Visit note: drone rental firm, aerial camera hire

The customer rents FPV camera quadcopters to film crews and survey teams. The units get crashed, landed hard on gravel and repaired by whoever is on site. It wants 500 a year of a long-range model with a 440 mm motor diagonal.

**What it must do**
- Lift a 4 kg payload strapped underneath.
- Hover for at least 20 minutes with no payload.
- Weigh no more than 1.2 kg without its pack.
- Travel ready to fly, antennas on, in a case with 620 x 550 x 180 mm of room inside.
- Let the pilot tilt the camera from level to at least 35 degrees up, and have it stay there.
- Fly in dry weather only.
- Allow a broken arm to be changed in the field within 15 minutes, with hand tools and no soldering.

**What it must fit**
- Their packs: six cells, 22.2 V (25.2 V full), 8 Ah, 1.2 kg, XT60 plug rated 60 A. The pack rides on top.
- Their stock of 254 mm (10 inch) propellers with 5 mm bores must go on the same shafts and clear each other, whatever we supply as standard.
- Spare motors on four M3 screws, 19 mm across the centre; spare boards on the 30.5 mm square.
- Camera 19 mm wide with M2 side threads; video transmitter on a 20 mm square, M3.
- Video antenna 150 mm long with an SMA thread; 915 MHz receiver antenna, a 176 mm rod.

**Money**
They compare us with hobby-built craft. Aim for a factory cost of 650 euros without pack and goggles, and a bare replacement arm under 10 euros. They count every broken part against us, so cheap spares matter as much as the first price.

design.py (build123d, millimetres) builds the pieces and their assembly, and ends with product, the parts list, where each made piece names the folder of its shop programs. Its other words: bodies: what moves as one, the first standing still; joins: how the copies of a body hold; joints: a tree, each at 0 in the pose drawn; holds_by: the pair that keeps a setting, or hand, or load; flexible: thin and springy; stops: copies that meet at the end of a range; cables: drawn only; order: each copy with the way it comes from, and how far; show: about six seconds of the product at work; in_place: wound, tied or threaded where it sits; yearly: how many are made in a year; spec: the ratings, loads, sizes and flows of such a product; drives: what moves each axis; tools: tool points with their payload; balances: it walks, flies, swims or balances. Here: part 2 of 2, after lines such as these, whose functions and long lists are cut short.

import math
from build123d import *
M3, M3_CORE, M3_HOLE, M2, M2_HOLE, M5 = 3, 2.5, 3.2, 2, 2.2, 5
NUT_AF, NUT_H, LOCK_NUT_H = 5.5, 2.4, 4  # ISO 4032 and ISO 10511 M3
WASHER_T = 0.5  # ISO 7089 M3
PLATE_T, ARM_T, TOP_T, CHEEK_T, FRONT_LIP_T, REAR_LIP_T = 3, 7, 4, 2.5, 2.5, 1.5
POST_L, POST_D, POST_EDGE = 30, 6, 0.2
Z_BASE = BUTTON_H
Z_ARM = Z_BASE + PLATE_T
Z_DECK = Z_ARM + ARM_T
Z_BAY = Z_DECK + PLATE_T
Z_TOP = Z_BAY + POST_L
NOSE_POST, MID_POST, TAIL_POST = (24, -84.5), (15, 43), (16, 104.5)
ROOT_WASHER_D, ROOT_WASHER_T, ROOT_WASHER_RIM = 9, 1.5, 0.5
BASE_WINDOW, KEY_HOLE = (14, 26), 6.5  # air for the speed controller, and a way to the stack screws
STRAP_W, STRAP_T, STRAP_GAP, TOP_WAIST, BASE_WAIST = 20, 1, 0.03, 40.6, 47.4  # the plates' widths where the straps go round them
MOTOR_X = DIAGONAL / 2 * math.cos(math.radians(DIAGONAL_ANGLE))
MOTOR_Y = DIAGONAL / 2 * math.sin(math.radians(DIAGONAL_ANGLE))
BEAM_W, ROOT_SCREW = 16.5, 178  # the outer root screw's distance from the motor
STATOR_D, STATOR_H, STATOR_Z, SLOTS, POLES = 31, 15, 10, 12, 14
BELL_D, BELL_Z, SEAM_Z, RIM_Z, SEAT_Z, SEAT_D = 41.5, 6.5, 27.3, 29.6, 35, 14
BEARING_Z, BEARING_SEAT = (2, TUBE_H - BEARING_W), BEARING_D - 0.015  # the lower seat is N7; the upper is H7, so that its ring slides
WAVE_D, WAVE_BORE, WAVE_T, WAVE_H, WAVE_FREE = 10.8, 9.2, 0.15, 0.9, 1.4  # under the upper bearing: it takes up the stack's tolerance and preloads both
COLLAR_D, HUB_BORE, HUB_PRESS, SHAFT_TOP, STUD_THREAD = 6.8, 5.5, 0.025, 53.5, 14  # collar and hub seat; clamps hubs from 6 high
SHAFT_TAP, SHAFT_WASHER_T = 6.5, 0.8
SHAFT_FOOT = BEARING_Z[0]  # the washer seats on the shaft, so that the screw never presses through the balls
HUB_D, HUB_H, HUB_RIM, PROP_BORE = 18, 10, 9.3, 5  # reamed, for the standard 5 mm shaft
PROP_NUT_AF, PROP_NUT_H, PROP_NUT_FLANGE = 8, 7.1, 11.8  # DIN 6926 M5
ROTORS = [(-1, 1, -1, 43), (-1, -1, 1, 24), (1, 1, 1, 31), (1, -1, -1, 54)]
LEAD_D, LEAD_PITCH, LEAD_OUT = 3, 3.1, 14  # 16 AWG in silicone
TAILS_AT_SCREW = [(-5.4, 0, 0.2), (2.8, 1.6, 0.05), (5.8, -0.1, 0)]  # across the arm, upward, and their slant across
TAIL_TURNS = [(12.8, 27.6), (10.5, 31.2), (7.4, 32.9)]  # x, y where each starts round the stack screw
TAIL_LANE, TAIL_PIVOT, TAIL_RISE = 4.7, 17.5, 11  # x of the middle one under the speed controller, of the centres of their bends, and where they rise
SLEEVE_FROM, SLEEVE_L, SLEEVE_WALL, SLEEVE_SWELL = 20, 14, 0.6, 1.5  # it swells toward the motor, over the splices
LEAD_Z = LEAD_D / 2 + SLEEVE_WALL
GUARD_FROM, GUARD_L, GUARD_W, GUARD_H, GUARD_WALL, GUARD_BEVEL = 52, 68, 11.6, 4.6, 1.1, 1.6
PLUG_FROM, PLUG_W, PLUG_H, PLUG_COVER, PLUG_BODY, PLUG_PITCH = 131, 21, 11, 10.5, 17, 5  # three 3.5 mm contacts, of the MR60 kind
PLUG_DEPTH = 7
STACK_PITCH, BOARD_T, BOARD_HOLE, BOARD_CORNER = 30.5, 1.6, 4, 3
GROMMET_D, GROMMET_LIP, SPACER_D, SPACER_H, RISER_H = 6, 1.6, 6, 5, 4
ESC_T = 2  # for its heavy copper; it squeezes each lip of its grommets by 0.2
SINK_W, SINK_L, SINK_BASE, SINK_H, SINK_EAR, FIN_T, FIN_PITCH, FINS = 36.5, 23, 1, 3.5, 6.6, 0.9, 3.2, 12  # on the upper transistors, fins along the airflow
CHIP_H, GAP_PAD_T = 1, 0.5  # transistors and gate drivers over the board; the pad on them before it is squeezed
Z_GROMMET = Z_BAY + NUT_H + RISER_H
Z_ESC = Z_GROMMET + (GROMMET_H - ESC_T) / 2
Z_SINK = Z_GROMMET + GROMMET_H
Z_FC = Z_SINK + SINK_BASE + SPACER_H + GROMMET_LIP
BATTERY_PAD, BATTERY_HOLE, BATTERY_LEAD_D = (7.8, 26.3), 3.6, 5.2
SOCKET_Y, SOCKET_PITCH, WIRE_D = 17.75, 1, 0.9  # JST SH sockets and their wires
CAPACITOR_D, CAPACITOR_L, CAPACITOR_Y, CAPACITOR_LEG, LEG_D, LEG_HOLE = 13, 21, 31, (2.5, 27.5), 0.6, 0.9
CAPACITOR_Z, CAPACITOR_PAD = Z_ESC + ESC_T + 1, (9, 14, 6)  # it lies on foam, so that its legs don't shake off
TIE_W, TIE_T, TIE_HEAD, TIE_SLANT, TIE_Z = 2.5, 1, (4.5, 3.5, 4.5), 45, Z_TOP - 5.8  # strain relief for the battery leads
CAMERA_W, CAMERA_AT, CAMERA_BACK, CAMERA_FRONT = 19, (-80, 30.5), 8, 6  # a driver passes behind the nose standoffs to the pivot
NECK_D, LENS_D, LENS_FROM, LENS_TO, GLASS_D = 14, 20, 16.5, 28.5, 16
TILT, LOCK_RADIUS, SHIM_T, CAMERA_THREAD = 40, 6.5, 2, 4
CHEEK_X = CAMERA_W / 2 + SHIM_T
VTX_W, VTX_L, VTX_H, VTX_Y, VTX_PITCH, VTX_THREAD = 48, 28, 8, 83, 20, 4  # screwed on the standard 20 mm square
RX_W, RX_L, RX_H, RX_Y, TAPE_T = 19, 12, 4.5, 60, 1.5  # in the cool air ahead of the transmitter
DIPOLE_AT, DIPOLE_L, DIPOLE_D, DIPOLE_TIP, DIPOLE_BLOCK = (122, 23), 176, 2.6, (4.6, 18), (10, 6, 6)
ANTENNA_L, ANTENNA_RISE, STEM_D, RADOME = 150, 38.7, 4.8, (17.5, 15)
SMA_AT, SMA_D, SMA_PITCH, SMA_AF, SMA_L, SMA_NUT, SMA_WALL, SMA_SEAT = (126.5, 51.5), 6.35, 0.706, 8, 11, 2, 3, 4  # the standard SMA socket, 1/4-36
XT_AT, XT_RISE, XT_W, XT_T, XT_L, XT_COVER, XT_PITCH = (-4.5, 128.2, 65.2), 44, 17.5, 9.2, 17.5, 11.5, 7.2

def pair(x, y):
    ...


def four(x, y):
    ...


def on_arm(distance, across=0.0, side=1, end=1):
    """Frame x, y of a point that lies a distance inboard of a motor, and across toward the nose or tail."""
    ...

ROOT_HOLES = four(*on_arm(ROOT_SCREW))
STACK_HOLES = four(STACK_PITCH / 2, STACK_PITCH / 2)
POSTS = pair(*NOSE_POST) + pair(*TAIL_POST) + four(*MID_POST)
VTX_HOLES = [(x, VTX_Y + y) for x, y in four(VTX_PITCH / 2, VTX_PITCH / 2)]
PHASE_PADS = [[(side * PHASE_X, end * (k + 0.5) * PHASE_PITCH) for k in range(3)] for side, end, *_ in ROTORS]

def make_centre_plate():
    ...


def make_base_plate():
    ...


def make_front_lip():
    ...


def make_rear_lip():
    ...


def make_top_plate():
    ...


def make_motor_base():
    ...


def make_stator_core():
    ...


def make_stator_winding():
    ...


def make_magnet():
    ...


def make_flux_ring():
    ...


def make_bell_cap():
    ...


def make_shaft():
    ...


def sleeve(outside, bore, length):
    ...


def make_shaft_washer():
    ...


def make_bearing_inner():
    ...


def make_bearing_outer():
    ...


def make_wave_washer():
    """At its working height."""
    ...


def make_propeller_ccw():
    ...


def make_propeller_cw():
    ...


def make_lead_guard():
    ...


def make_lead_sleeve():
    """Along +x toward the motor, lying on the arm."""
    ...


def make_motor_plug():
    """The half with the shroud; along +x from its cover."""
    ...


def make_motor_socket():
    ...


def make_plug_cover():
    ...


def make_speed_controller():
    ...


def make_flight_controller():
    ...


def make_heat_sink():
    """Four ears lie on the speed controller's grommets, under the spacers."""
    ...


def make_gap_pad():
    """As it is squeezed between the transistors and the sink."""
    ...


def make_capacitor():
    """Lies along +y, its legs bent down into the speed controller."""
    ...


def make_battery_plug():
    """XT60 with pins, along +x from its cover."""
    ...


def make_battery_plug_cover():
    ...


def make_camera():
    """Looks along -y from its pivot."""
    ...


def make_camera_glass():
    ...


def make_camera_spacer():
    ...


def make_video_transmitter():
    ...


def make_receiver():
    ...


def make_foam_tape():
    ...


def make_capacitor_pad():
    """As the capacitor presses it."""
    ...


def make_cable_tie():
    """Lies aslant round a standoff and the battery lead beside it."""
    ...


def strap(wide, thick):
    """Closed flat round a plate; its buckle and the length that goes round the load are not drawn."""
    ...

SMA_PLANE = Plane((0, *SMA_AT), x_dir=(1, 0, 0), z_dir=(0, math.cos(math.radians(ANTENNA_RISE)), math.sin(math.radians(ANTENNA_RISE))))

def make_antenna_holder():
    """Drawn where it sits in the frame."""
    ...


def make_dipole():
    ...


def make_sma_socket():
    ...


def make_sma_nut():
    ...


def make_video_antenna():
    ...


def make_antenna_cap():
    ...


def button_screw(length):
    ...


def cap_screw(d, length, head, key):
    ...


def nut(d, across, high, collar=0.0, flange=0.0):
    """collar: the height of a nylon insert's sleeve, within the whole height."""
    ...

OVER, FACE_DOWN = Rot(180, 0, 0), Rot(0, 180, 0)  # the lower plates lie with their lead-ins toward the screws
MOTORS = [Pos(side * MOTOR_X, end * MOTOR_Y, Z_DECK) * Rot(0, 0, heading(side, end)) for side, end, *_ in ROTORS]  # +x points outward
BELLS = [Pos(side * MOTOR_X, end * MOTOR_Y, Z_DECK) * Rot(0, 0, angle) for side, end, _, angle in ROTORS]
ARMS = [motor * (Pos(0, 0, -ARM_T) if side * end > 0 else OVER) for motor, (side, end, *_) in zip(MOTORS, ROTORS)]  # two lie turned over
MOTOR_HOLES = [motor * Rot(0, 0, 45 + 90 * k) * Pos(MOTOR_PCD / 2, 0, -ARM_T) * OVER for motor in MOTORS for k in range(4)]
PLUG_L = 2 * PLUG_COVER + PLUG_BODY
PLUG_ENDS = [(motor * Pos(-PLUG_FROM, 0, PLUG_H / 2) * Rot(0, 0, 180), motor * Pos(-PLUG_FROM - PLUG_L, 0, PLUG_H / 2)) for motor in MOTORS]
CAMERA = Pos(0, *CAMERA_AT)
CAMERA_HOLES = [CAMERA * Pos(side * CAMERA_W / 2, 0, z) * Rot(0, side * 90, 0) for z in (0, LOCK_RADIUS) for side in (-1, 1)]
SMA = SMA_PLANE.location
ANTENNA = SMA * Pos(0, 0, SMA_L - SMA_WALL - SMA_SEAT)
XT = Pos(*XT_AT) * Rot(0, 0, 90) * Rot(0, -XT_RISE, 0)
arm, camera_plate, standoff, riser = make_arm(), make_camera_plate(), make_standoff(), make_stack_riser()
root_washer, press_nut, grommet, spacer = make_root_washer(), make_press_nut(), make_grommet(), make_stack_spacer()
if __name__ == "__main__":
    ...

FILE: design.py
    base, core, winding, magnet, ring, cap = make_motor_base(), make_stator_core(), make_stator_winding(), make_magnet(), make_flux_ring(), make_bell_cap()
    shaft, shaft_washer, inner, outer, wave_washer = make_shaft(), make_shaft_washer(), make_bearing_inner(), make_bearing_outer(), make_wave_washer()
    ccw, cw, prop_nut = make_propeller_ccw(), make_propeller_cw(), nut(M5, PROP_NUT_AF, PROP_NUT_H, 2.2, PROP_NUT_FLANGE)
    guard, lead_sleeve, plug, socket, plug_cover = make_lead_guard(), make_lead_sleeve(), make_motor_plug(), make_motor_socket(), make_plug_cover()
    button = {length: button_screw(length) for length in (6, 10, 12, 16, 20, 30)}
    m3x12, m2x8, washer, camera_spacer = cap_screw(M3, 12, 5.5, 2.5), cap_screw(M2, 8, 3.8, 1.5), sleeve(7, M3_HOLE, WASHER_T), make_camera_spacer()
    m3_nut, lock_nut, tie = nut(M3, NUT_AF, NUT_H), nut(M3, NUT_AF, LOCK_NUT_H, LOCK_NUT_H - NUT_H), make_cable_tie()
    assembly = Compound(children=[
        Pos(0, 0, Z_BAY) * FACE_DOWN * make_centre_plate(),  # Centre plate-1
        *[place * arm for place in ARMS],  # Arm
        Pos(0, 0, Z_ARM) * FACE_DOWN * make_base_plate(),  # Base plate-1
        Pos(0, 0, Z_DECK) * FACE_DOWN * make_front_lip(),  # Front lip-1
        Pos(0, 0, Z_DECK) * FACE_DOWN * make_rear_lip(),  # Rear lip-1
        Pos(0, 0, Z_TOP) * make_top_plate(),  # Top plate-1
        *[Plane.YZ.offset(x).location * camera_plate for x in (-CHEEK_X - CHEEK_T, CHEEK_X)],  # Camera plate
        *[Pos(*p, Z_BAY) * standoff for p in POSTS],  # Standoff
        *[Pos(*p, Z_BASE) * OVER * press_nut for p in ROOT_HOLES],  # Press nut
        *[Pos(*p, Z_BAY) * root_washer for p in ROOT_HOLES],  # Root washer
        *[Pos(*p, Z_BAY + ROOT_WASHER_T) * button[16] for p in ROOT_HOLES],  # Outer root screw
        *[Pos(*p, Z_BASE) * OVER * button[20] for p in four(*MID_POST)],  # Inner root screw
        *[Pos(*p, Z_DECK - FRONT_LIP_T) * OVER * button[12] for p in pair(*NOSE_POST)],  # Nose screw
        *[Pos(*p, Z_DECK - REAR_LIP_T) * OVER * button[10] for p in pair(*TAIL_POST)],  # Tail screw
        *[Pos(*p, Z_TOP + TOP_T) * button[10] for p in POSTS],  # Top screw
        *[motor * base for motor in MOTORS],  # Motor base
        *[motor * core for motor in MOTORS],  # Stator core
        *[motor * winding for motor in MOTORS],  # Stator winding
        *[motor * Pos(0, 0, z) * outer for motor in MOTORS for z in BEARING_Z],  # Bearing outer ring
        *[motor * Pos(0, 0, BEARING_Z[1] - WAVE_H) * wave_washer for motor in MOTORS],  # Wave washer
        *[bell * Pos(0, 0, z) * inner for bell in BELLS for z in BEARING_Z],  # Bearing inner ring
        *[bell * shaft for bell in BELLS],  # Shaft
        *[bell * cap for bell in BELLS],  # Bell cap
        *[bell * Pos(0, 0, BELL_Z) * ring for bell in BELLS],  # Flux ring
        *[bell * Rot(0, 0, 360 * k / POLES) * Pos(0, 0, STATOR_Z) * magnet for bell in BELLS for k in range(POLES)],  # Magnet
        *[bell * Pos(0, 0, SHAFT_FOOT - SHAFT_WASHER_T) * shaft_washer for bell in BELLS],  # Shaft washer
        *[bell * Pos(0, 0, SHAFT_FOOT - SHAFT_WASHER_T) * OVER * button[6] for bell in BELLS],  # Shaft screw
        *[bell * Pos(0, 0, SEAT_Z) * cw for bell, rotor in zip(BELLS, ROTORS) if rotor[2] < 0],  # Propeller CW
        *[bell * Pos(0, 0, SEAT_Z) * ccw for bell, rotor in zip(BELLS, ROTORS) if rotor[2] > 0],  # Propeller CCW
        *[bell * Pos(0, 0, SEAT_Z + HUB_H) * prop_nut for bell in BELLS],  # Propeller nut
        *[hole * washer for hole in MOTOR_HOLES],  # Motor washer
        *[hole * Pos(0, 0, WASHER_T) * m3x12 for hole in MOTOR_HOLES],  # Motor screw
        *[motor * Pos(-SLEEVE_FROM - SLEEVE_L, 0, LEAD_Z) * lead_sleeve for motor in MOTORS],  # Lead sleeve
        *[motor * Pos(-GUARD_FROM - GUARD_L, 0, 0) * guard for motor in MOTORS],  # Lead guard
        *[outboard * Pos(PLUG_COVER, 0, 0) * plug for outboard, _ in PLUG_ENDS],  # Motor plug
        *[inboard * Pos(PLUG_COVER, 0, 0) * socket for _, inboard in PLUG_ENDS],  # Motor socket
        *[place * plug_cover for ends in PLUG_ENDS for place in ends],  # Plug cover
        *[Pos(*p, Z_DECK) * OVER * button[30] for p in STACK_HOLES],  # Stack screw
        *[Pos(*p, Z_BAY) * m3_nut for p in STACK_HOLES],  # Stack nut
        *[Pos(*p, Z_BAY + NUT_H) * riser for p in STACK_HOLES],  # Stack riser
        Pos(0, 0, Z_ESC) * make_speed_controller(),  # Speed controller-1
        Pos(0, 0, Z_FC) * make_flight_controller(),  # Flight controller-1
        *[Pos(*p, z) * grommet for z in (Z_GROMMET, Z_FC - GROMMET_LIP) for p in STACK_HOLES],  # Grommet
        Pos(0, 0, Z_SINK) * make_heat_sink(),  # Heat sink-1
        Pos(0, 0, Z_SINK) * make_gap_pad(),  # Gap pad-1
        *[Pos(*p, Z_SINK + SINK_BASE) * spacer for p in STACK_HOLES],  # Stack spacer
        *[Pos(*p, Z_FC + BOARD_T + GROMMET_LIP) * lock_nut for p in STACK_HOLES],  # Stack lock nut
        Pos(0, CAPACITOR_Y, CAPACITOR_Z) * make_capacitor(),  # Capacitor-1
        Pos(0, CAPACITOR_Y + CAPACITOR_L / 2, Z_BAY) * make_capacitor_pad(),  # Capacitor pad-1
        *[Pos(*p, TIE_Z) * Rot(-TIE_SLANT, 0, 0) * tie for p in pair((MID_POST[0] + BATTERY_PAD[0]) / 2, MID_POST[1])],  # Cable tie
        Pos(0, 0, Z_TOP + TOP_T / 2) * strap(TOP_WAIST, TOP_T),  # Pack strap-1
        Pos(0, 0, Z_BASE + PLATE_T / 2) * strap(BASE_WAIST, PLATE_T),  # Payload strap-1
        XT * Pos(XT_COVER, 0, 0) * make_battery_plug(),  # Battery plug-1
        XT * make_battery_plug_cover(),  # Battery plug cover-1
        CAMERA * make_camera(),  # Camera-1
        CAMERA * Plane.XZ.offset(LENS_TO - 2).location * make_camera_glass(),  # Camera glass-1
        *[hole * camera_spacer for hole in CAMERA_HOLES],  # Camera spacer
        *[hole * Pos(0, 0, SHIM_T + CHEEK_T) * m2x8 for hole in CAMERA_HOLES],  # Camera screw
        Pos(0, VTX_Y, Z_BAY) * make_video_transmitter(),  # Video transmitter-1
        *[Pos(*p, Z_DECK) * OVER * button[6] for p in VTX_HOLES],  # Transmitter screw
        Pos(0, RX_Y, Z_BAY) * make_foam_tape(),  # Foam tape-1
        Pos(0, RX_Y, Z_BAY + TAPE_T) * make_receiver(),  # Receiver-1
        Pos() * make_antenna_holder(),  # Antenna holder-1
        Pos(0, *DIPOLE_AT) * make_dipole(),  # Receiver antenna-1
        SMA * Pos(0, 0, -SMA_WALL) * make_sma_socket(),  # SMA socket-1
        SMA * make_sma_nut(),  # SMA nut-1
        ANTENNA * make_video_antenna(),  # Video antenna-1
        ANTENNA * Pos(0, 0, ANTENNA_L - RADOME[1]) * make_antenna_cap(),  # Antenna cap-1
    ])


# ---------------------------------------------------------------- Product

def copies(name, count, first=1):
    return [f"{name}-{k}" for k in range(first, first + count)]


def thread(male, d, pitch, start, end):
    return {"male": male, "d": d, "pitch": pitch, "from": list(start), "to": list(end)}


def put(names, way=(0, 0, 1), travel=40):
    return {"put": [names] if isinstance(names, str) else names, "from": list(way), "travel": travel}


def cable(d, finish, *points):
    """points: (place, direction), or (place, direction, body) off the frame."""
    return {"d": d, "finish": finish, "through": [[body[0] if body else "frame", list(place), list(way)] for place, way, *body in points]}


BELOW, AFT, AHEAD = (0, 0, -1), (0, 1, 0), (0, -1, 0)
RED, BLACK, WHITE, YELLOW = "#d8302a plastic", "black rubber", "white plastic", "#e0b030 plastic"
RX_MIDDLE = Z_BAY + TAPE_T + RX_H / 2
ALONG_ANTENNA, ALONG_XT = tuple(SMA_PLANE.z_dir), tuple(Plane(XT).x_dir)
PROPELLERS = ["Propeller CW-1", "Propeller CCW-1", "Propeller CCW-2", "Propeller CW-2"]
TORQUE_PER_AMP, NO_LOAD_RPM = 0.0106, 900 * 22.2
RATED_AMPS, PEAK_AMPS = 40, 58


def rotor_copies(n):
    return [f"Shaft-{n}", f"Bell cap-{n}", f"Flux ring-{n}", *copies("Magnet", POLES, POLES * (n - 1) + 1), *copies("Bearing inner ring", 2, 2 * n - 1),
            f"Shaft washer-{n}", f"Shaft screw-{n}", PROPELLERS[n - 1], f"Propeller nut-{n}"]


def rotor_joins(n):
    return [[f"Stator core-{n}", f"Motor base-{n}", "glue"], [f"Shaft-{n}", f"Bell cap-{n}", "press"], [f"Flux ring-{n}", f"Bell cap-{n}", "press"],
            [f"Bearing outer ring-{2 * n - 1}", f"Motor base-{n}", "press"],  # a light fit that retaining compound secures
            *[[name, f"Flux ring-{n}", "glue"] for name in copies("Magnet", POLES, POLES * (n - 1) + 1)],
            *[[name, f"Shaft-{n}", "press"] for name in copies("Bearing inner ring", 2, 2 * n - 1)],  # a push fit by hand, so that the bell draws off
            [f"Press nut-{n}", "Base plate-1", "press"],
            [f"Lead guard-{n}", f"Arm-{n}", "glue"], [f"Plug cover-{2 * n}", f"Arm-{n}", "glue"]]  # tape that peels off; the motor's half of the plug pulls free


# Screws and what they go into
LOCKED = [*zip(copies("Shaft screw", 4), copies("Shaft", 4)), *[(name, f"Motor base-{k // 4 + 1}") for k, name in enumerate(copies("Motor screw", 16))],
          *zip(copies("Outer root screw", 4), copies("Press nut", 4)), *zip(copies("Top screw", 8), copies("Standoff", 8)),
          *zip(copies("Nose screw", 2) + copies("Tail screw", 2) + copies("Inner root screw", 4), copies("Standoff", 8)),
          *[(name, "Video transmitter-1") for name in copies("Transmitter screw", 4)], *zip(copies("Stack screw", 4), copies("Stack nut", 4))]


def motor_steps(n):
    """The bell is spun on a balancing machine and trimmed with putty in its skirt, to 0.25 g mm, before it goes into the bearings."""
    bearing = [[f"Bearing outer ring-{k}", f"Bearing inner ring-{k}"] for k in (2 * n - 1, 2 * n)]
    screws = range(4 * n - 3, 4 * n + 1)
    return [{"group": f"balanced bell {n}", "steps": [{"put": [f"Bell cap-{n}"]}, put(f"Shaft-{n}", BELOW), put(f"Flux ring-{n}", BELOW),
                                                      put(copies("Magnet", POLES, POLES * (n - 1) + 1), BELOW)]},
            {"group": f"motor {n}", "steps": [{"put": [f"Motor base-{n}"]}, put(bearing[0], BELOW), put(f"Wave washer-{n}"), put(bearing[1]), put([f"Stator core-{n}", f"Stator winding-{n}"]),
                                              put(f"@balanced bell {n}"), put(f"Shaft washer-{n}", BELOW), put(f"Shaft screw-{n}", BELOW)]},
            *[{"group": f"motor screw {k}", "steps": [{"put": [f"Motor screw-{k}"]}, put(f"Motor washer-{k}")]} for k in screws],
            put(f"@motor {n}"), *[put(f"@motor screw {k}", BELOW) for k in screws], put(f"Lead sleeve-{n}", tuple(-Plane(MOTORS[n - 1]).x_dir), 15)]


def lip_steps(name, screws, posts):
    """The screws stand in the lip and locate it; the standoffs are spun on from above."""
    return [{"group": name, "steps": [{"put": [f"{name}-1"]}, put(screws, BELOW)]}, put(f"@{name}", BELOW), put(posts)]


def cheek(k, side):
    """A camera plate with its screws in it and the spacers threaded on them."""
    return {"group": f"cheek {k}", "steps": [{"put": [f"Camera plate-{k}"]}, put([f"Camera screw-{k}", f"Camera screw-{k + 2}"], (side, 0, 0), 20),
                                             put([f"Camera spacer-{k}", f"Camera spacer-{k + 2}"], (-side, 0, 0), 20)]}


def motor_leads(side, end, pads):
    """Three leads from the winding to the plug, and three tails that pass the root screw, lie on the centre plate and rise to the speed controller's pads."""
    def spot(distance, across, z, spread=0.0, rise=0.0):
        here, ahead = on_arm(distance, across, side, end), on_arm(distance + 1, across + spread, side, end)
        return (*here, z), (ahead[0] - here[0], ahead[1] - here[1], rise)

    low, high, floor = Z_DECK + LEAD_D / 2 + 0.1, Z_DECK + PLUG_H / 2, Z_BAY + LEAD_D / 2 + 0.1
    leads = []
    for k, (x, y), (across, lift, slant), turn in zip((-1, 0, 1), reversed(pads), TAILS_AT_SCREW, TAIL_TURNS):
        bend, inboard = TAIL_PIVOT - TAIL_LANE + k * LEAD_PITCH, spot(0, 0, 0)[1]
        run = TAIL_PIVOT - TAIL_RISE
        left = math.sqrt(bend ** 2 - run ** 2)
        leads.append(cable(LEAD_D, BLACK, *[spot(distance, k * LEAD_PITCH, Z_DECK + LEAD_Z) for distance in (LEAD_OUT, SLEEVE_FROM + SLEEVE_L)],
                           *[spot(distance, k * LEAD_PITCH, low) for distance in (GUARD_FROM, GUARD_FROM + GUARD_L)],
                           *[spot(PLUG_FROM + deep, k * PLUG_PITCH, high) for deep in (4, PLUG_COVER)]))
        leads.append(cable(LEAD_D, BLACK, *[spot(PLUG_FROM + PLUG_L - deep, k * PLUG_PITCH, high) for deep in (PLUG_COVER, 4)], spot(ROOT_SCREW, across, high + lift, slant),
                           ((side * turn[0], end * turn[1], floor + 0.3), inboard), ((side * (TAIL_PIVOT - bend), y + end * bend, floor), (0, -end, 0)),
                           ((side * TAIL_RISE, y + end * (bend - left), floor), (side * left, -end * run, 0)), ((x, y, Z_ESC - 1.5), (side, 0.15 * end, 1.6))))
    return leads


def wires(finishes, *points):
    """Thin wires side by side, as they leave a socket."""
    across, rows = Vector(1, 0, 0), []
    for place, way, *body in points:
        if way[0] or way[1]:
            level = Vector(way[1], -way[0], 0).normalized()
            across = level if level.dot(across) >= 0 else -level
        rows.append([(tuple(Vector(place) + across * (k - (len(finishes) - 1) / 2) * SOCKET_PITCH), way, *body) for k in range(len(finishes))])
    return [cable(WIRE_D, finish, *path) for finish, path in zip(finishes, zip(*rows))]


def battery_lead(side, finish):
    x, y = BATTERY_PAD
    mouth = XT * Pos(0, -side * XT_PITCH / 2, 0)
    return cable(BATTERY_LEAD_D, finish, ((side * x, y, Z_ESC + ESC_T), (0, 0.25, 1)), ((side * x, MID_POST[1], TIE_Z), (0, 1, 0.12)), ((side * 5.5, 80, Z_TOP - 6), (0, 1, -0.1)),
                 ((side * 3 - 0.5, 105.5, Z_TOP + 0.2), (0, 1, 1.05)), (tuple(mouth.position), ALONG_XT), (tuple((mouth * Pos(XT_COVER, 0, 0)).position), ALONG_XT))


# Rails
#   22.2 V (25.2 full), six-cell pack of 1.2 kg, XT60: 17 A in a hover, 73 A with the full payload (81 A on a tired pack), 190 A at full throttle
#     The flight controller reads the shunts and holds the pack's current to 95 A, above which it allows bursts of 5 s
#     Two 10 AWG leads to the speed controller; the capacitor and two suppressors lie across its bridges, whose transistors bear 40 V
#   Rotors 1 to 4: channels 1 to 4 of the speed controller, 48 A and 31 N each at full throttle; three 16 AWG leads each through an MR60 pair; speed read from the idle phase, braked electrically
#     2.7 milliohms a channel, hot: 4 x 40 A leave 25 W in board and sink, 72 K in moving air; 4 x 58 A add 16 K in a burst; at 40 A a lead guard runs 37 K over the air
#   10 V 0.15 A and 3.3 V 0.1 A, step-down converters on the speed controller: gate drivers and their processors
#   22.2 V 1 A, eight-wire harness, with four motor signals and the current signal: flight controller
#   9 V 1.3 A, converter on the flight controller: video transmitter, six wires, two for each pole
#   5 V 1 A, converter on the flight controller: camera (three wires), receiver (four); 3.3 V from it for processor and motion sensor
#   Stop: the radio's arming switch or loss of signal, through the receiver; pulling the XT60 cuts everything
#   No fuse, which would drop the craft if it blew: the flight controller limits the current, reads the pack's volts and warns the pilot
# The small plugs at the ends of the signal wires are not drawn
CABLES = [
    *[lead for (side, end, *_), pads in zip(ROTORS, PHASE_PADS) for lead in motor_leads(side, end, pads)],
    battery_lead(-1, RED), battery_lead(1, BLACK),
    *wires([RED, BLACK, WHITE, WHITE, WHITE, WHITE, YELLOW, BLACK], ((0, -SOCKET_Y, Z_ESC + ESC_T + 1), AHEAD), ((0, -24, Z_ESC + ESC_T + 1), AHEAD),
           ((0, -27.6, (Z_ESC + ESC_T + Z_FC) / 2), (0, 0, 1)), ((0, -24, Z_FC - 1), AFT), ((0, -SOCKET_Y, Z_FC - 1), AFT)),
    *wires([RED, BLACK, YELLOW], ((0, -SOCKET_Y, Z_FC + BOARD_T + 1), AHEAD), ((0, -42, 35), AHEAD), ((4, -56, 29), (0, -1, -0.3)),
           ((0, CAMERA_AT[0] + CAMERA_BACK, CAMERA_AT[1] + 4), AHEAD, "camera")),
    *wires([RED, BLACK, WHITE, YELLOW], ((0, SOCKET_Y, Z_FC - 1), AFT), ((0, 32, 33.4), AFT), ((1.5, 50, 33.2), (0.15, 1, -0.05)), ((9.5, 57.5, 31.5), (1, 0.1, -0.15)),
           ((16, 57.5, 24.8), BELOW), ((RX_W / 2, RX_Y - 2.5, RX_MIDDLE), (-1, 0, 0))),
    *wires([WHITE, YELLOW, BLACK, BLACK, RED, RED], ((0, SOCKET_Y, Z_FC + BOARD_T + 1), AFT), ((-0.5, 48, 35.7), AFT), ((-8, 60, 29), (-1, 0.6, -0.9)),
           ((-20.5, 64.8, 19), (-1, 0.15, -0.4)), ((-27.5, 71.5, Z_BAY + 3.5), AFT), ((-27.7, 81.3, Z_BAY + 3.5), AFT), ((2 - VTX_W / 2, VTX_Y + 4, Z_BAY + 3.5), (1, 0, 0))),
    cable(1.2, BLACK, ((RX_W / 2, RX_Y + 2, RX_MIDDLE), (1, 0, 0)), ((14, 65, 22), (0, 0.8, 0.7)), ((13, 75, 25.5), AFT), ((12, 90, 25.5), AFT), ((6, 97.5, 24.5), (-1, 0.3, -0.15)),
          ((0, 103, DIPOLE_AT[1]), AFT), ((0, DIPOLE_AT[0] - DIPOLE_BLOCK[1] / 2, DIPOLE_AT[1]), AFT)),
    cable(1.8, BLACK, ((-11, VTX_Y + 12, Z_BAY + VTX_H), (0, 0, 1)), ((-6, 99, 32), (0.5, 0.5, 0.8)), (tuple(SMA_PLANE.from_local_coords((0, 0, -SMA_WALL - 8))), ALONG_ANTENNA)),
]

CARBON = {"material": "phenolic laminate", "finish": "#38393d plastic"}
BLACK_ALLOY = {"material": "aluminium 7075-T6", "finish": "black anodised"}
PROP = {"material": "PC", "finish": "#625975 plastic"}
STATOR = "frameless outrunner motor kit 3115, 900 KV, 25.2 V 58 A: wound stator and 14 arc magnets"
MR60, XT60 = "MR60 three-pole connector pair 60 A, with covers", "XT60 battery plug 60 A, with cover"
FPV_CAMERA, VIDEO_ANTENNA = "FPV camera 19 mm, 1500 TVL, 5 V 0.6 W", "5.8 GHz RHCP antenna 150 mm, SMA"
BLACK_STEEL = "blackened steel"


product = {
    "name": "Long-range FPV quadcopter, 440 mm",
    "yearly": 500,
    "pieces": {
        "Centre plate": {"folder": "centre_plate", **CARBON},
        "Base plate": {"folder": "base_plate", **CARBON},
        "Front lip": {"folder": "front_lip", **CARBON},
        "Rear lip": {"folder": "rear_lip", **CARBON},
        "Top plate": {"folder": "top_plate", **CARBON, "finish": "#55575c plastic"},
        "Camera plate": {"folder": "camera_plate", **CARBON},
        "Arm": {"folder": "arm", **CARBON},
        "Root washer": {"folder": "root_washer", "material": "aluminium 7075-T6", "finish": "aluminium"},
        "Motor base": {"folder": "motor_base", **BLACK_ALLOY},
        "Bell cap": {"folder": "bell_cap", **BLACK_ALLOY},
        "Flux ring": {"folder": "flux_ring", "material": "mild steel S235", "finish": BLACK_STEEL},
        "Shaft": {"folder": "shaft", "material": "stainless steel 420", "finish": "steel",
                  "threads": [thread(True, M5, 0.8, (0, 0, SHAFT_TOP), (0, 0, SHAFT_TOP - STUD_THREAD)), thread(False, M3, 0.5, (0, 0, SHAFT_FOOT), (0, 0, SHAFT_FOOT + SHAFT_TAP))]},
        "Shaft washer": {"folder": "shaft_washer", "material": "brass C360", "finish": "brass"},
        "Propeller CW": {"folder": "propeller_cw", **PROP},
        "Propeller CCW": {"folder": "propeller_ccw", **PROP},
        "Lead guard": {"folder": "lead_guard", "material": "PC", "finish": "#333438 plastic"},
        "Antenna holder": {"folder": "antenna_holder", "material": "PA12", "finish": "#2c2d31 plastic"},
        "Heat sink": {"folder": "heat_sink", "material": "aluminium 6061-T6", "finish": "black anodised"},
        "Speed controller": {"folder": "speed_controller", "material": "FR4", "finish": "black plastic"},
        "Flight controller": {"folder": "flight_controller", "material": "FR4", "finish": "black plastic"},
        "Stator core": {"bought": STATOR, "material": "electrical steel M270-35A", "finish": "dark grey paint", "grams": 30},
        "Stator winding": {"bought": STATOR, "material": "copper", "finish": "copper", "grams": 17},
        "Magnet": {"bought": STATOR, "material": "neodymium N48SH", "finish": "nickel", "grams": 2},
        "Bearing outer ring": {"bought": "BEARING 685"},
        "Bearing inner ring": {"bought": "BEARING 685"},
        "Wave washer": {"bought": f"wave spring washer for bearing 685, {WAVE_D} x {WAVE_BORE} x {WAVE_T}, free height {WAVE_FREE}, 11 N", "material": "spring steel",
                        "finish": "bright steel", "grams": 0.03, "flexible": True},
        "Standoff": {"bought": "aluminium round spacer M3 x 30, threaded, outside 6", "material": "aluminium", "finish": "black anodised", "grams": 1.82,
                     "threads": [thread(False, M3, 0.5, (0, 0, 0), (0, 0, POST_L))]},
        "Propeller nut": {"bought": "flanged nylon-insert lock nut M5, DIN 6926", "material": "steel", "finish": BLACK_STEEL, "grams": 2,
                          "threads": [thread(False, M5, 0.8, (0, 0, 0), (0, 0, PROP_NUT_H))]},
        "Shaft screw": {"bought": "ISO7380 M3x6"},
        "Motor screw": {"bought": "ISO4762 M3x12"},
        "Motor washer": {"bought": "ISO7089 M3"},
        "Press nut": {"bought": "CLINCH M3"},
        "Outer root screw": {"bought": "ISO7380 M3x16", "finish": "stainless steel"},
        "Inner root screw": {"bought": "ISO7380 M3x20", "finish": BLACK_STEEL},
        "Nose screw": {"bought": "ISO7380 M3x12", "finish": BLACK_STEEL},
        "Tail screw": {"bought": "ISO7380 M3x10", "finish": BLACK_STEEL},
        "Top screw": {"bought": "ISO7380 M3x10", "finish": BLACK_STEEL},
        "Stack screw": {"bought": "ISO7380 M3x30", "finish": BLACK_STEEL},
        "Stack nut": {"bought": "ISO4032 M3", "finish": BLACK_STEEL},
        "Stack lock nut": {"bought": "ISO10511 M3"},
        "Transmitter screw": {"bought": "ISO7380 M3x6", "finish": BLACK_STEEL},
        "Camera screw": {"bought": "ISO4762 M2x8", "finish": BLACK_STEEL},
        "Camera spacer": {"bought": "round spacer M2 x 2, bore 2.2, outside 4, nylon", "material": "PA6", "finish": "black plastic", "grams": 0.02},
        "Stack spacer": {"bought": "round spacer M3 x 5, bore 3.2, outside 6, nylon", "material": "PA6", "finish": "grey plastic", "grams": 0.12},
        "Stack riser": {"bought": "round spacer M3 x 4, bore 3.2, outside 6, nylon", "material": "PA6", "finish": "black plastic", "grams": 0.09},
        "Grommet": {"bought": "damping grommet M3 for a 4 mm hole, 1.6 mm board", "material": "silicone", "finish": "grey rubber", "grams": 0.1},
        "Gap pad": {"bought": f"thermal gap pad {SINK_W} x {SINK_L} x {GAP_PAD_T}, 3 W/mK, insulating, self-adhesive", "material": "silicone", "finish": "grey rubber", "grams": 1},
        "Lead sleeve": {"bought": "heat-shrink sleeve 10 x 14", "material": "rubber", "finish": "#333438 rubber", "grams": 0.3},
        "Motor plug": {"bought": MR60, "material": "PA6", "finish": "#f0c030 plastic", "grams": 3},
        "Motor socket": {"bought": MR60, "material": "PA6", "finish": "#f0c030 plastic", "grams": 3},
        "Plug cover": {"bought": MR60, "material": "PA6", "finish": "#5d6068 plastic", "grams": 0.7},
        "Battery plug": {"bought": XT60, "material": "PA6", "finish": "#f0c030 plastic", "grams": 3.8},
        "Battery plug cover": {"bought": XT60, "material": "PA6", "finish": "#5d6068 plastic", "grams": 0.8},
        "Capacitor": {"bought": "low-ESR electrolytic capacitor 1000 uF 35 V, 13 x 21", "material": "aluminium", "finish": "black plastic", "grams": 4},
        "Capacitor pad": {"bought": "double-sided foam pad 9 x 14 x 6", "material": "foam", "finish": "black foam", "grams": 0.1},
        "Cable tie": {"bought": "cable tie 2.5 x 100, trimmed", "material": "PA6", "finish": "black plastic", "grams": 0.2},
        "Pack strap": {"bought": "nylon strap 20 x 400 with metal buckle, rated 500 N", "material": "PA6", "finish": "black plastic", "grams": 10, "flexible": True},
        "Payload strap": {"bought": "nylon strap 20 x 800 with metal buckle, rated 500 N", "material": "PA6", "finish": "black plastic", "grams": 16, "flexible": True},
        "Camera": {"bought": FPV_CAMERA, "material": "aluminium", "finish": "#2c2d31 paint", "grams": 8,
                   "threads": [thread(False, M2, 0.4, (side * CAMERA_W / 2, 0, z), (side * (CAMERA_W / 2 - CAMERA_THREAD), 0, z)) for side in (-1, 1) for z in (0, LOCK_RADIUS)]},
        "Camera glass": {"bought": FPV_CAMERA, "material": "glass", "finish": "#4b4260 plastic", "grams": 1},
        "Video transmitter": {"bought": "video transmitter 5.8 GHz 3 W, 7 to 26 V, in a finned case with fan", "material": "aluminium", "finish": "black anodised", "grams": 25,
                              "threads": [thread(False, M3, 0.5, (*p, 0), (*p, VTX_THREAD)) for p in four(VTX_PITCH / 2, VTX_PITCH / 2)]},
        "Receiver": {"bought": "radio control receiver 915 MHz, 5 V 0.5 W, sleeved", "material": "PVC", "finish": "#2c2d31 plastic", "grams": 1.5},
        "Foam tape": {"bought": "double-sided foam tape 17 x 9 x 1.5", "material": "foam", "finish": "black foam", "grams": 0.2},
        "Receiver antenna": {"bought": "915 MHz T dipole antenna 176 mm", "material": "PVC", "finish": "black plastic", "grams": 4},
        "SMA socket": {"bought": "SMA bulkhead socket on a pigtail", "material": "brass", "finish": "gold", "grams": 3,
                       "threads": [thread(True, SMA_D, SMA_PITCH, (0, 0, 0), (0, 0, SMA_L))]},
        "SMA nut": {"bought": "SMA panel nut 1/4-36", "material": "brass", "finish": "gold", "grams": 0.4, "threads": [thread(False, SMA_D, SMA_PITCH, (0, 0, 0), (0, 0, SMA_NUT))]},
        "Video antenna": {"bought": VIDEO_ANTENNA, "material": "PVC", "finish": "black plastic", "grams": 9, "threads": [thread(False, SMA_D, SMA_PITCH, (0, 0, 0), (0, 0, SMA_SEAT))]},
        "Antenna cap": {"bought": VIDEO_ANTENNA, "material": "PC", "finish": "#a9aab2 plastic", "grams": 3},
    },
    "bodies": {"frame": [], **{f"rotor {n}": rotor_copies(n) for n in range(1, 5)},
               "camera": ["Camera-1", "Camera glass-1", *copies("Camera spacer", 4), *copies("Camera screw", 4)]},

    "joins": [*[join for n in range(1, 5) for join in rotor_joins(n)],
              *[[*names, "glue"] for names in LOCKED],  # medium threadlocker, which a key undoes
              ["Capacitor-1", "Speed controller-1", "solder"], ["Capacitor pad-1", "Centre plate-1", "glue"], ["Capacitor-1", "Capacitor pad-1", "glue"],
              ["Foam tape-1", "Centre plate-1", "glue"], ["Receiver-1", "Foam tape-1", "glue"], ["Cable tie-1", "Standoff-5", "tie"], ["Cable tie-2", "Standoff-7", "tie"],
              ["Gap pad-1", "Heat sink-1", "glue"], ["Receiver antenna-1", "Antenna holder-1", "snap"],
              ["Pack strap-1", "Top plate-1", "tie"], ["Payload strap-1", "Base plate-1", "tie"]],
    "joints": [*[{"name": f"rotor {n}", "type": "hinge", "on": "frame", "moves": f"rotor {n}", "at": [side * MOTOR_X, end * MOTOR_Y, Z_DECK], "axis": [0, 0, sense]}
                 for n, (side, end, sense, _) in enumerate(ROTORS, 1)],
               {"name": "camera tilt", "type": "hinge", "on": "frame", "moves": "camera", "at": [0, *CAMERA_AT], "axis": [-1, 0, 0], "range": [0, TILT],
                "holds_by": ["Camera screw-3", "Camera plate-1"]}],
    "stops": [{"joint": "camera tilt", "at": angle, "between": ["Camera screw-3", "Camera plate-1"]} for angle in (0, TILT)],
    "drives": [{"joint": f"rotor {n}", "by": [f"Stator core-{n}", f"Magnet-{POLES * n}"], "rated": round(RATED_AMPS * TORQUE_PER_AMP, 2), "peak": round(PEAK_AMPS * TORQUE_PER_AMP, 2),
                "speed": NO_LOAD_RPM * 6, "brake": False} for n in range(1, 5)],
    "tools": [{"on": "Base plate-1", "at": [0, 0, Z_BASE], "payload_kg": 4}],  # the user straps it under the body, and the battery on top
    "balances": True,
    "cables": CABLES,
    "order": [
        {"put": ["Base plate-1"]}, put(copies("Press nut", 4), BELOW), put(copies("Inner root screw", 4), BELOW),  # the screws stand as pins for arms and centre plate
        *[put(name) for name in copies("Arm", 4)],
        {"group": "deck", "steps": [{"put": ["Centre plate-1"]}, put(copies("Stack screw", 4), BELOW), put(copies("Stack nut", 4))]}, put("@deck"),
        put(copies("Standoff", 4, 5)), put(copies("Root washer", 4)), put(copies("Outer root screw", 4)),
        *lip_steps("Front lip", copies("Nose screw", 2), copies("Standoff", 2)), *lip_steps("Rear lip", copies("Tail screw", 2), copies("Standoff", 2, 3)),
        *[step for n in range(1, 5) for step in motor_steps(n)], put(copies("Stack riser", 4)), put("Capacitor pad-1"),
        # Tails and battery leads are soldered on the bench, and the board goes in and comes out with its five plugs
        {"group": "power board", "steps": [{"put": ["Speed controller-1"]}, put(copies("Grommet", 4)), put("Capacitor-1"),
                                           *[put([f"Motor socket-{n}", f"Plug cover-{2 * n}"]) for n in range(1, 5)]]}, put("@power board"),
        *[put([f"Motor plug-{n}", f"Plug cover-{2 * n - 1}"], tuple(Plane(motor).x_dir), PLUG_DEPTH + 2) for n, motor in enumerate(MOTORS, 1)], put(copies("Lead guard", 4)),
        {"group": "sink", "steps": [{"put": ["Heat sink-1"]}, put("Gap pad-1", BELOW)]}, put("@sink"), put(copies("Stack spacer", 4)),
        {"group": "control board", "steps": [{"put": ["Flight controller-1"]}, put(copies("Grommet", 4, 5))]}, put("@control board"), put(copies("Stack lock nut", 4)),
        put("Video transmitter-1"), put(copies("Transmitter screw", 4), BELOW), put("Foam tape-1"), put("Receiver-1"),
        {"group": "tail", "steps": [{"put": ["Antenna holder-1"]}, put("SMA socket-1", [-v for v in ALONG_ANTENNA], 18), put("SMA nut-1", ALONG_ANTENNA), put("Receiver antenna-1", AFT)]},
        put("@tail"), put(["Video antenna-1", "Antenna cap-1"], ALONG_ANTENNA), put(["Battery plug-1", "Battery plug cover-1"]),  # laid in place on its leads
        {"put": copies("Cable tie", 2), "in_place": "tied"},
        cheek(1, -1), cheek(2, 1), {"group": "nose", "steps": [{"put": ["Camera-1", "Camera glass-1"]}, put("@cheek 1", (-1, 0, 0), 20), put("@cheek 2", (1, 0, 0), 20)]},
        put("@nose", travel=50), put("Top plate-1"), put(copies("Top screw", 8)),
        {"put": ["Pack strap-1", "Payload strap-1"], "in_place": "tied"}, put(PROPELLERS), put(copies("Propeller nut", 4)),
    ],
    "show": [{"move": {"camera tilt": 30}, "seconds": 1},
             {"move": {f"rotor {n}": 360 for n in range(1, 5)}, "seconds": 1.2},
             {"move": {f"rotor {n}": 2160 for n in range(1, 5)}, "seconds": 2, "steady": True},
             {"move": {"rotor 1": 3960, "rotor 2": 3240, "rotor 3": 3960, "rotor 4": 3240}, "seconds": 1.3, "steady": True},
             {"move": {"camera tilt": 0}, "seconds": 0.7}],
    "spec": {"grams": 1160, "volts": 22.2, "watts": 1530, "mates": [["Motor base-1", "PCD 19"], ["Centre plate-1", "holes 30.5"]],
             "loads": [{"on": "Arm-1", "newtons": 31, "way": [0, 0, 1], "at": [-MOTOR_X, MOTOR_Y, Z_DECK]},  # full throttle on a full pack
                       {"on": "Base plate-1", "newtons": 80, "way": [0, 0, -1], "at": [0, BASE_WINDOW[1] / 2 + 5, Z_BASE]},  # the payload at full throttle, twice its weight
                       {"on": "Top plate-1", "newtons": 70, "way": [0, 0, -1], "at": [0, 0, Z_TOP + TOP_T]}]},  # the pack at full throttle without payload
}
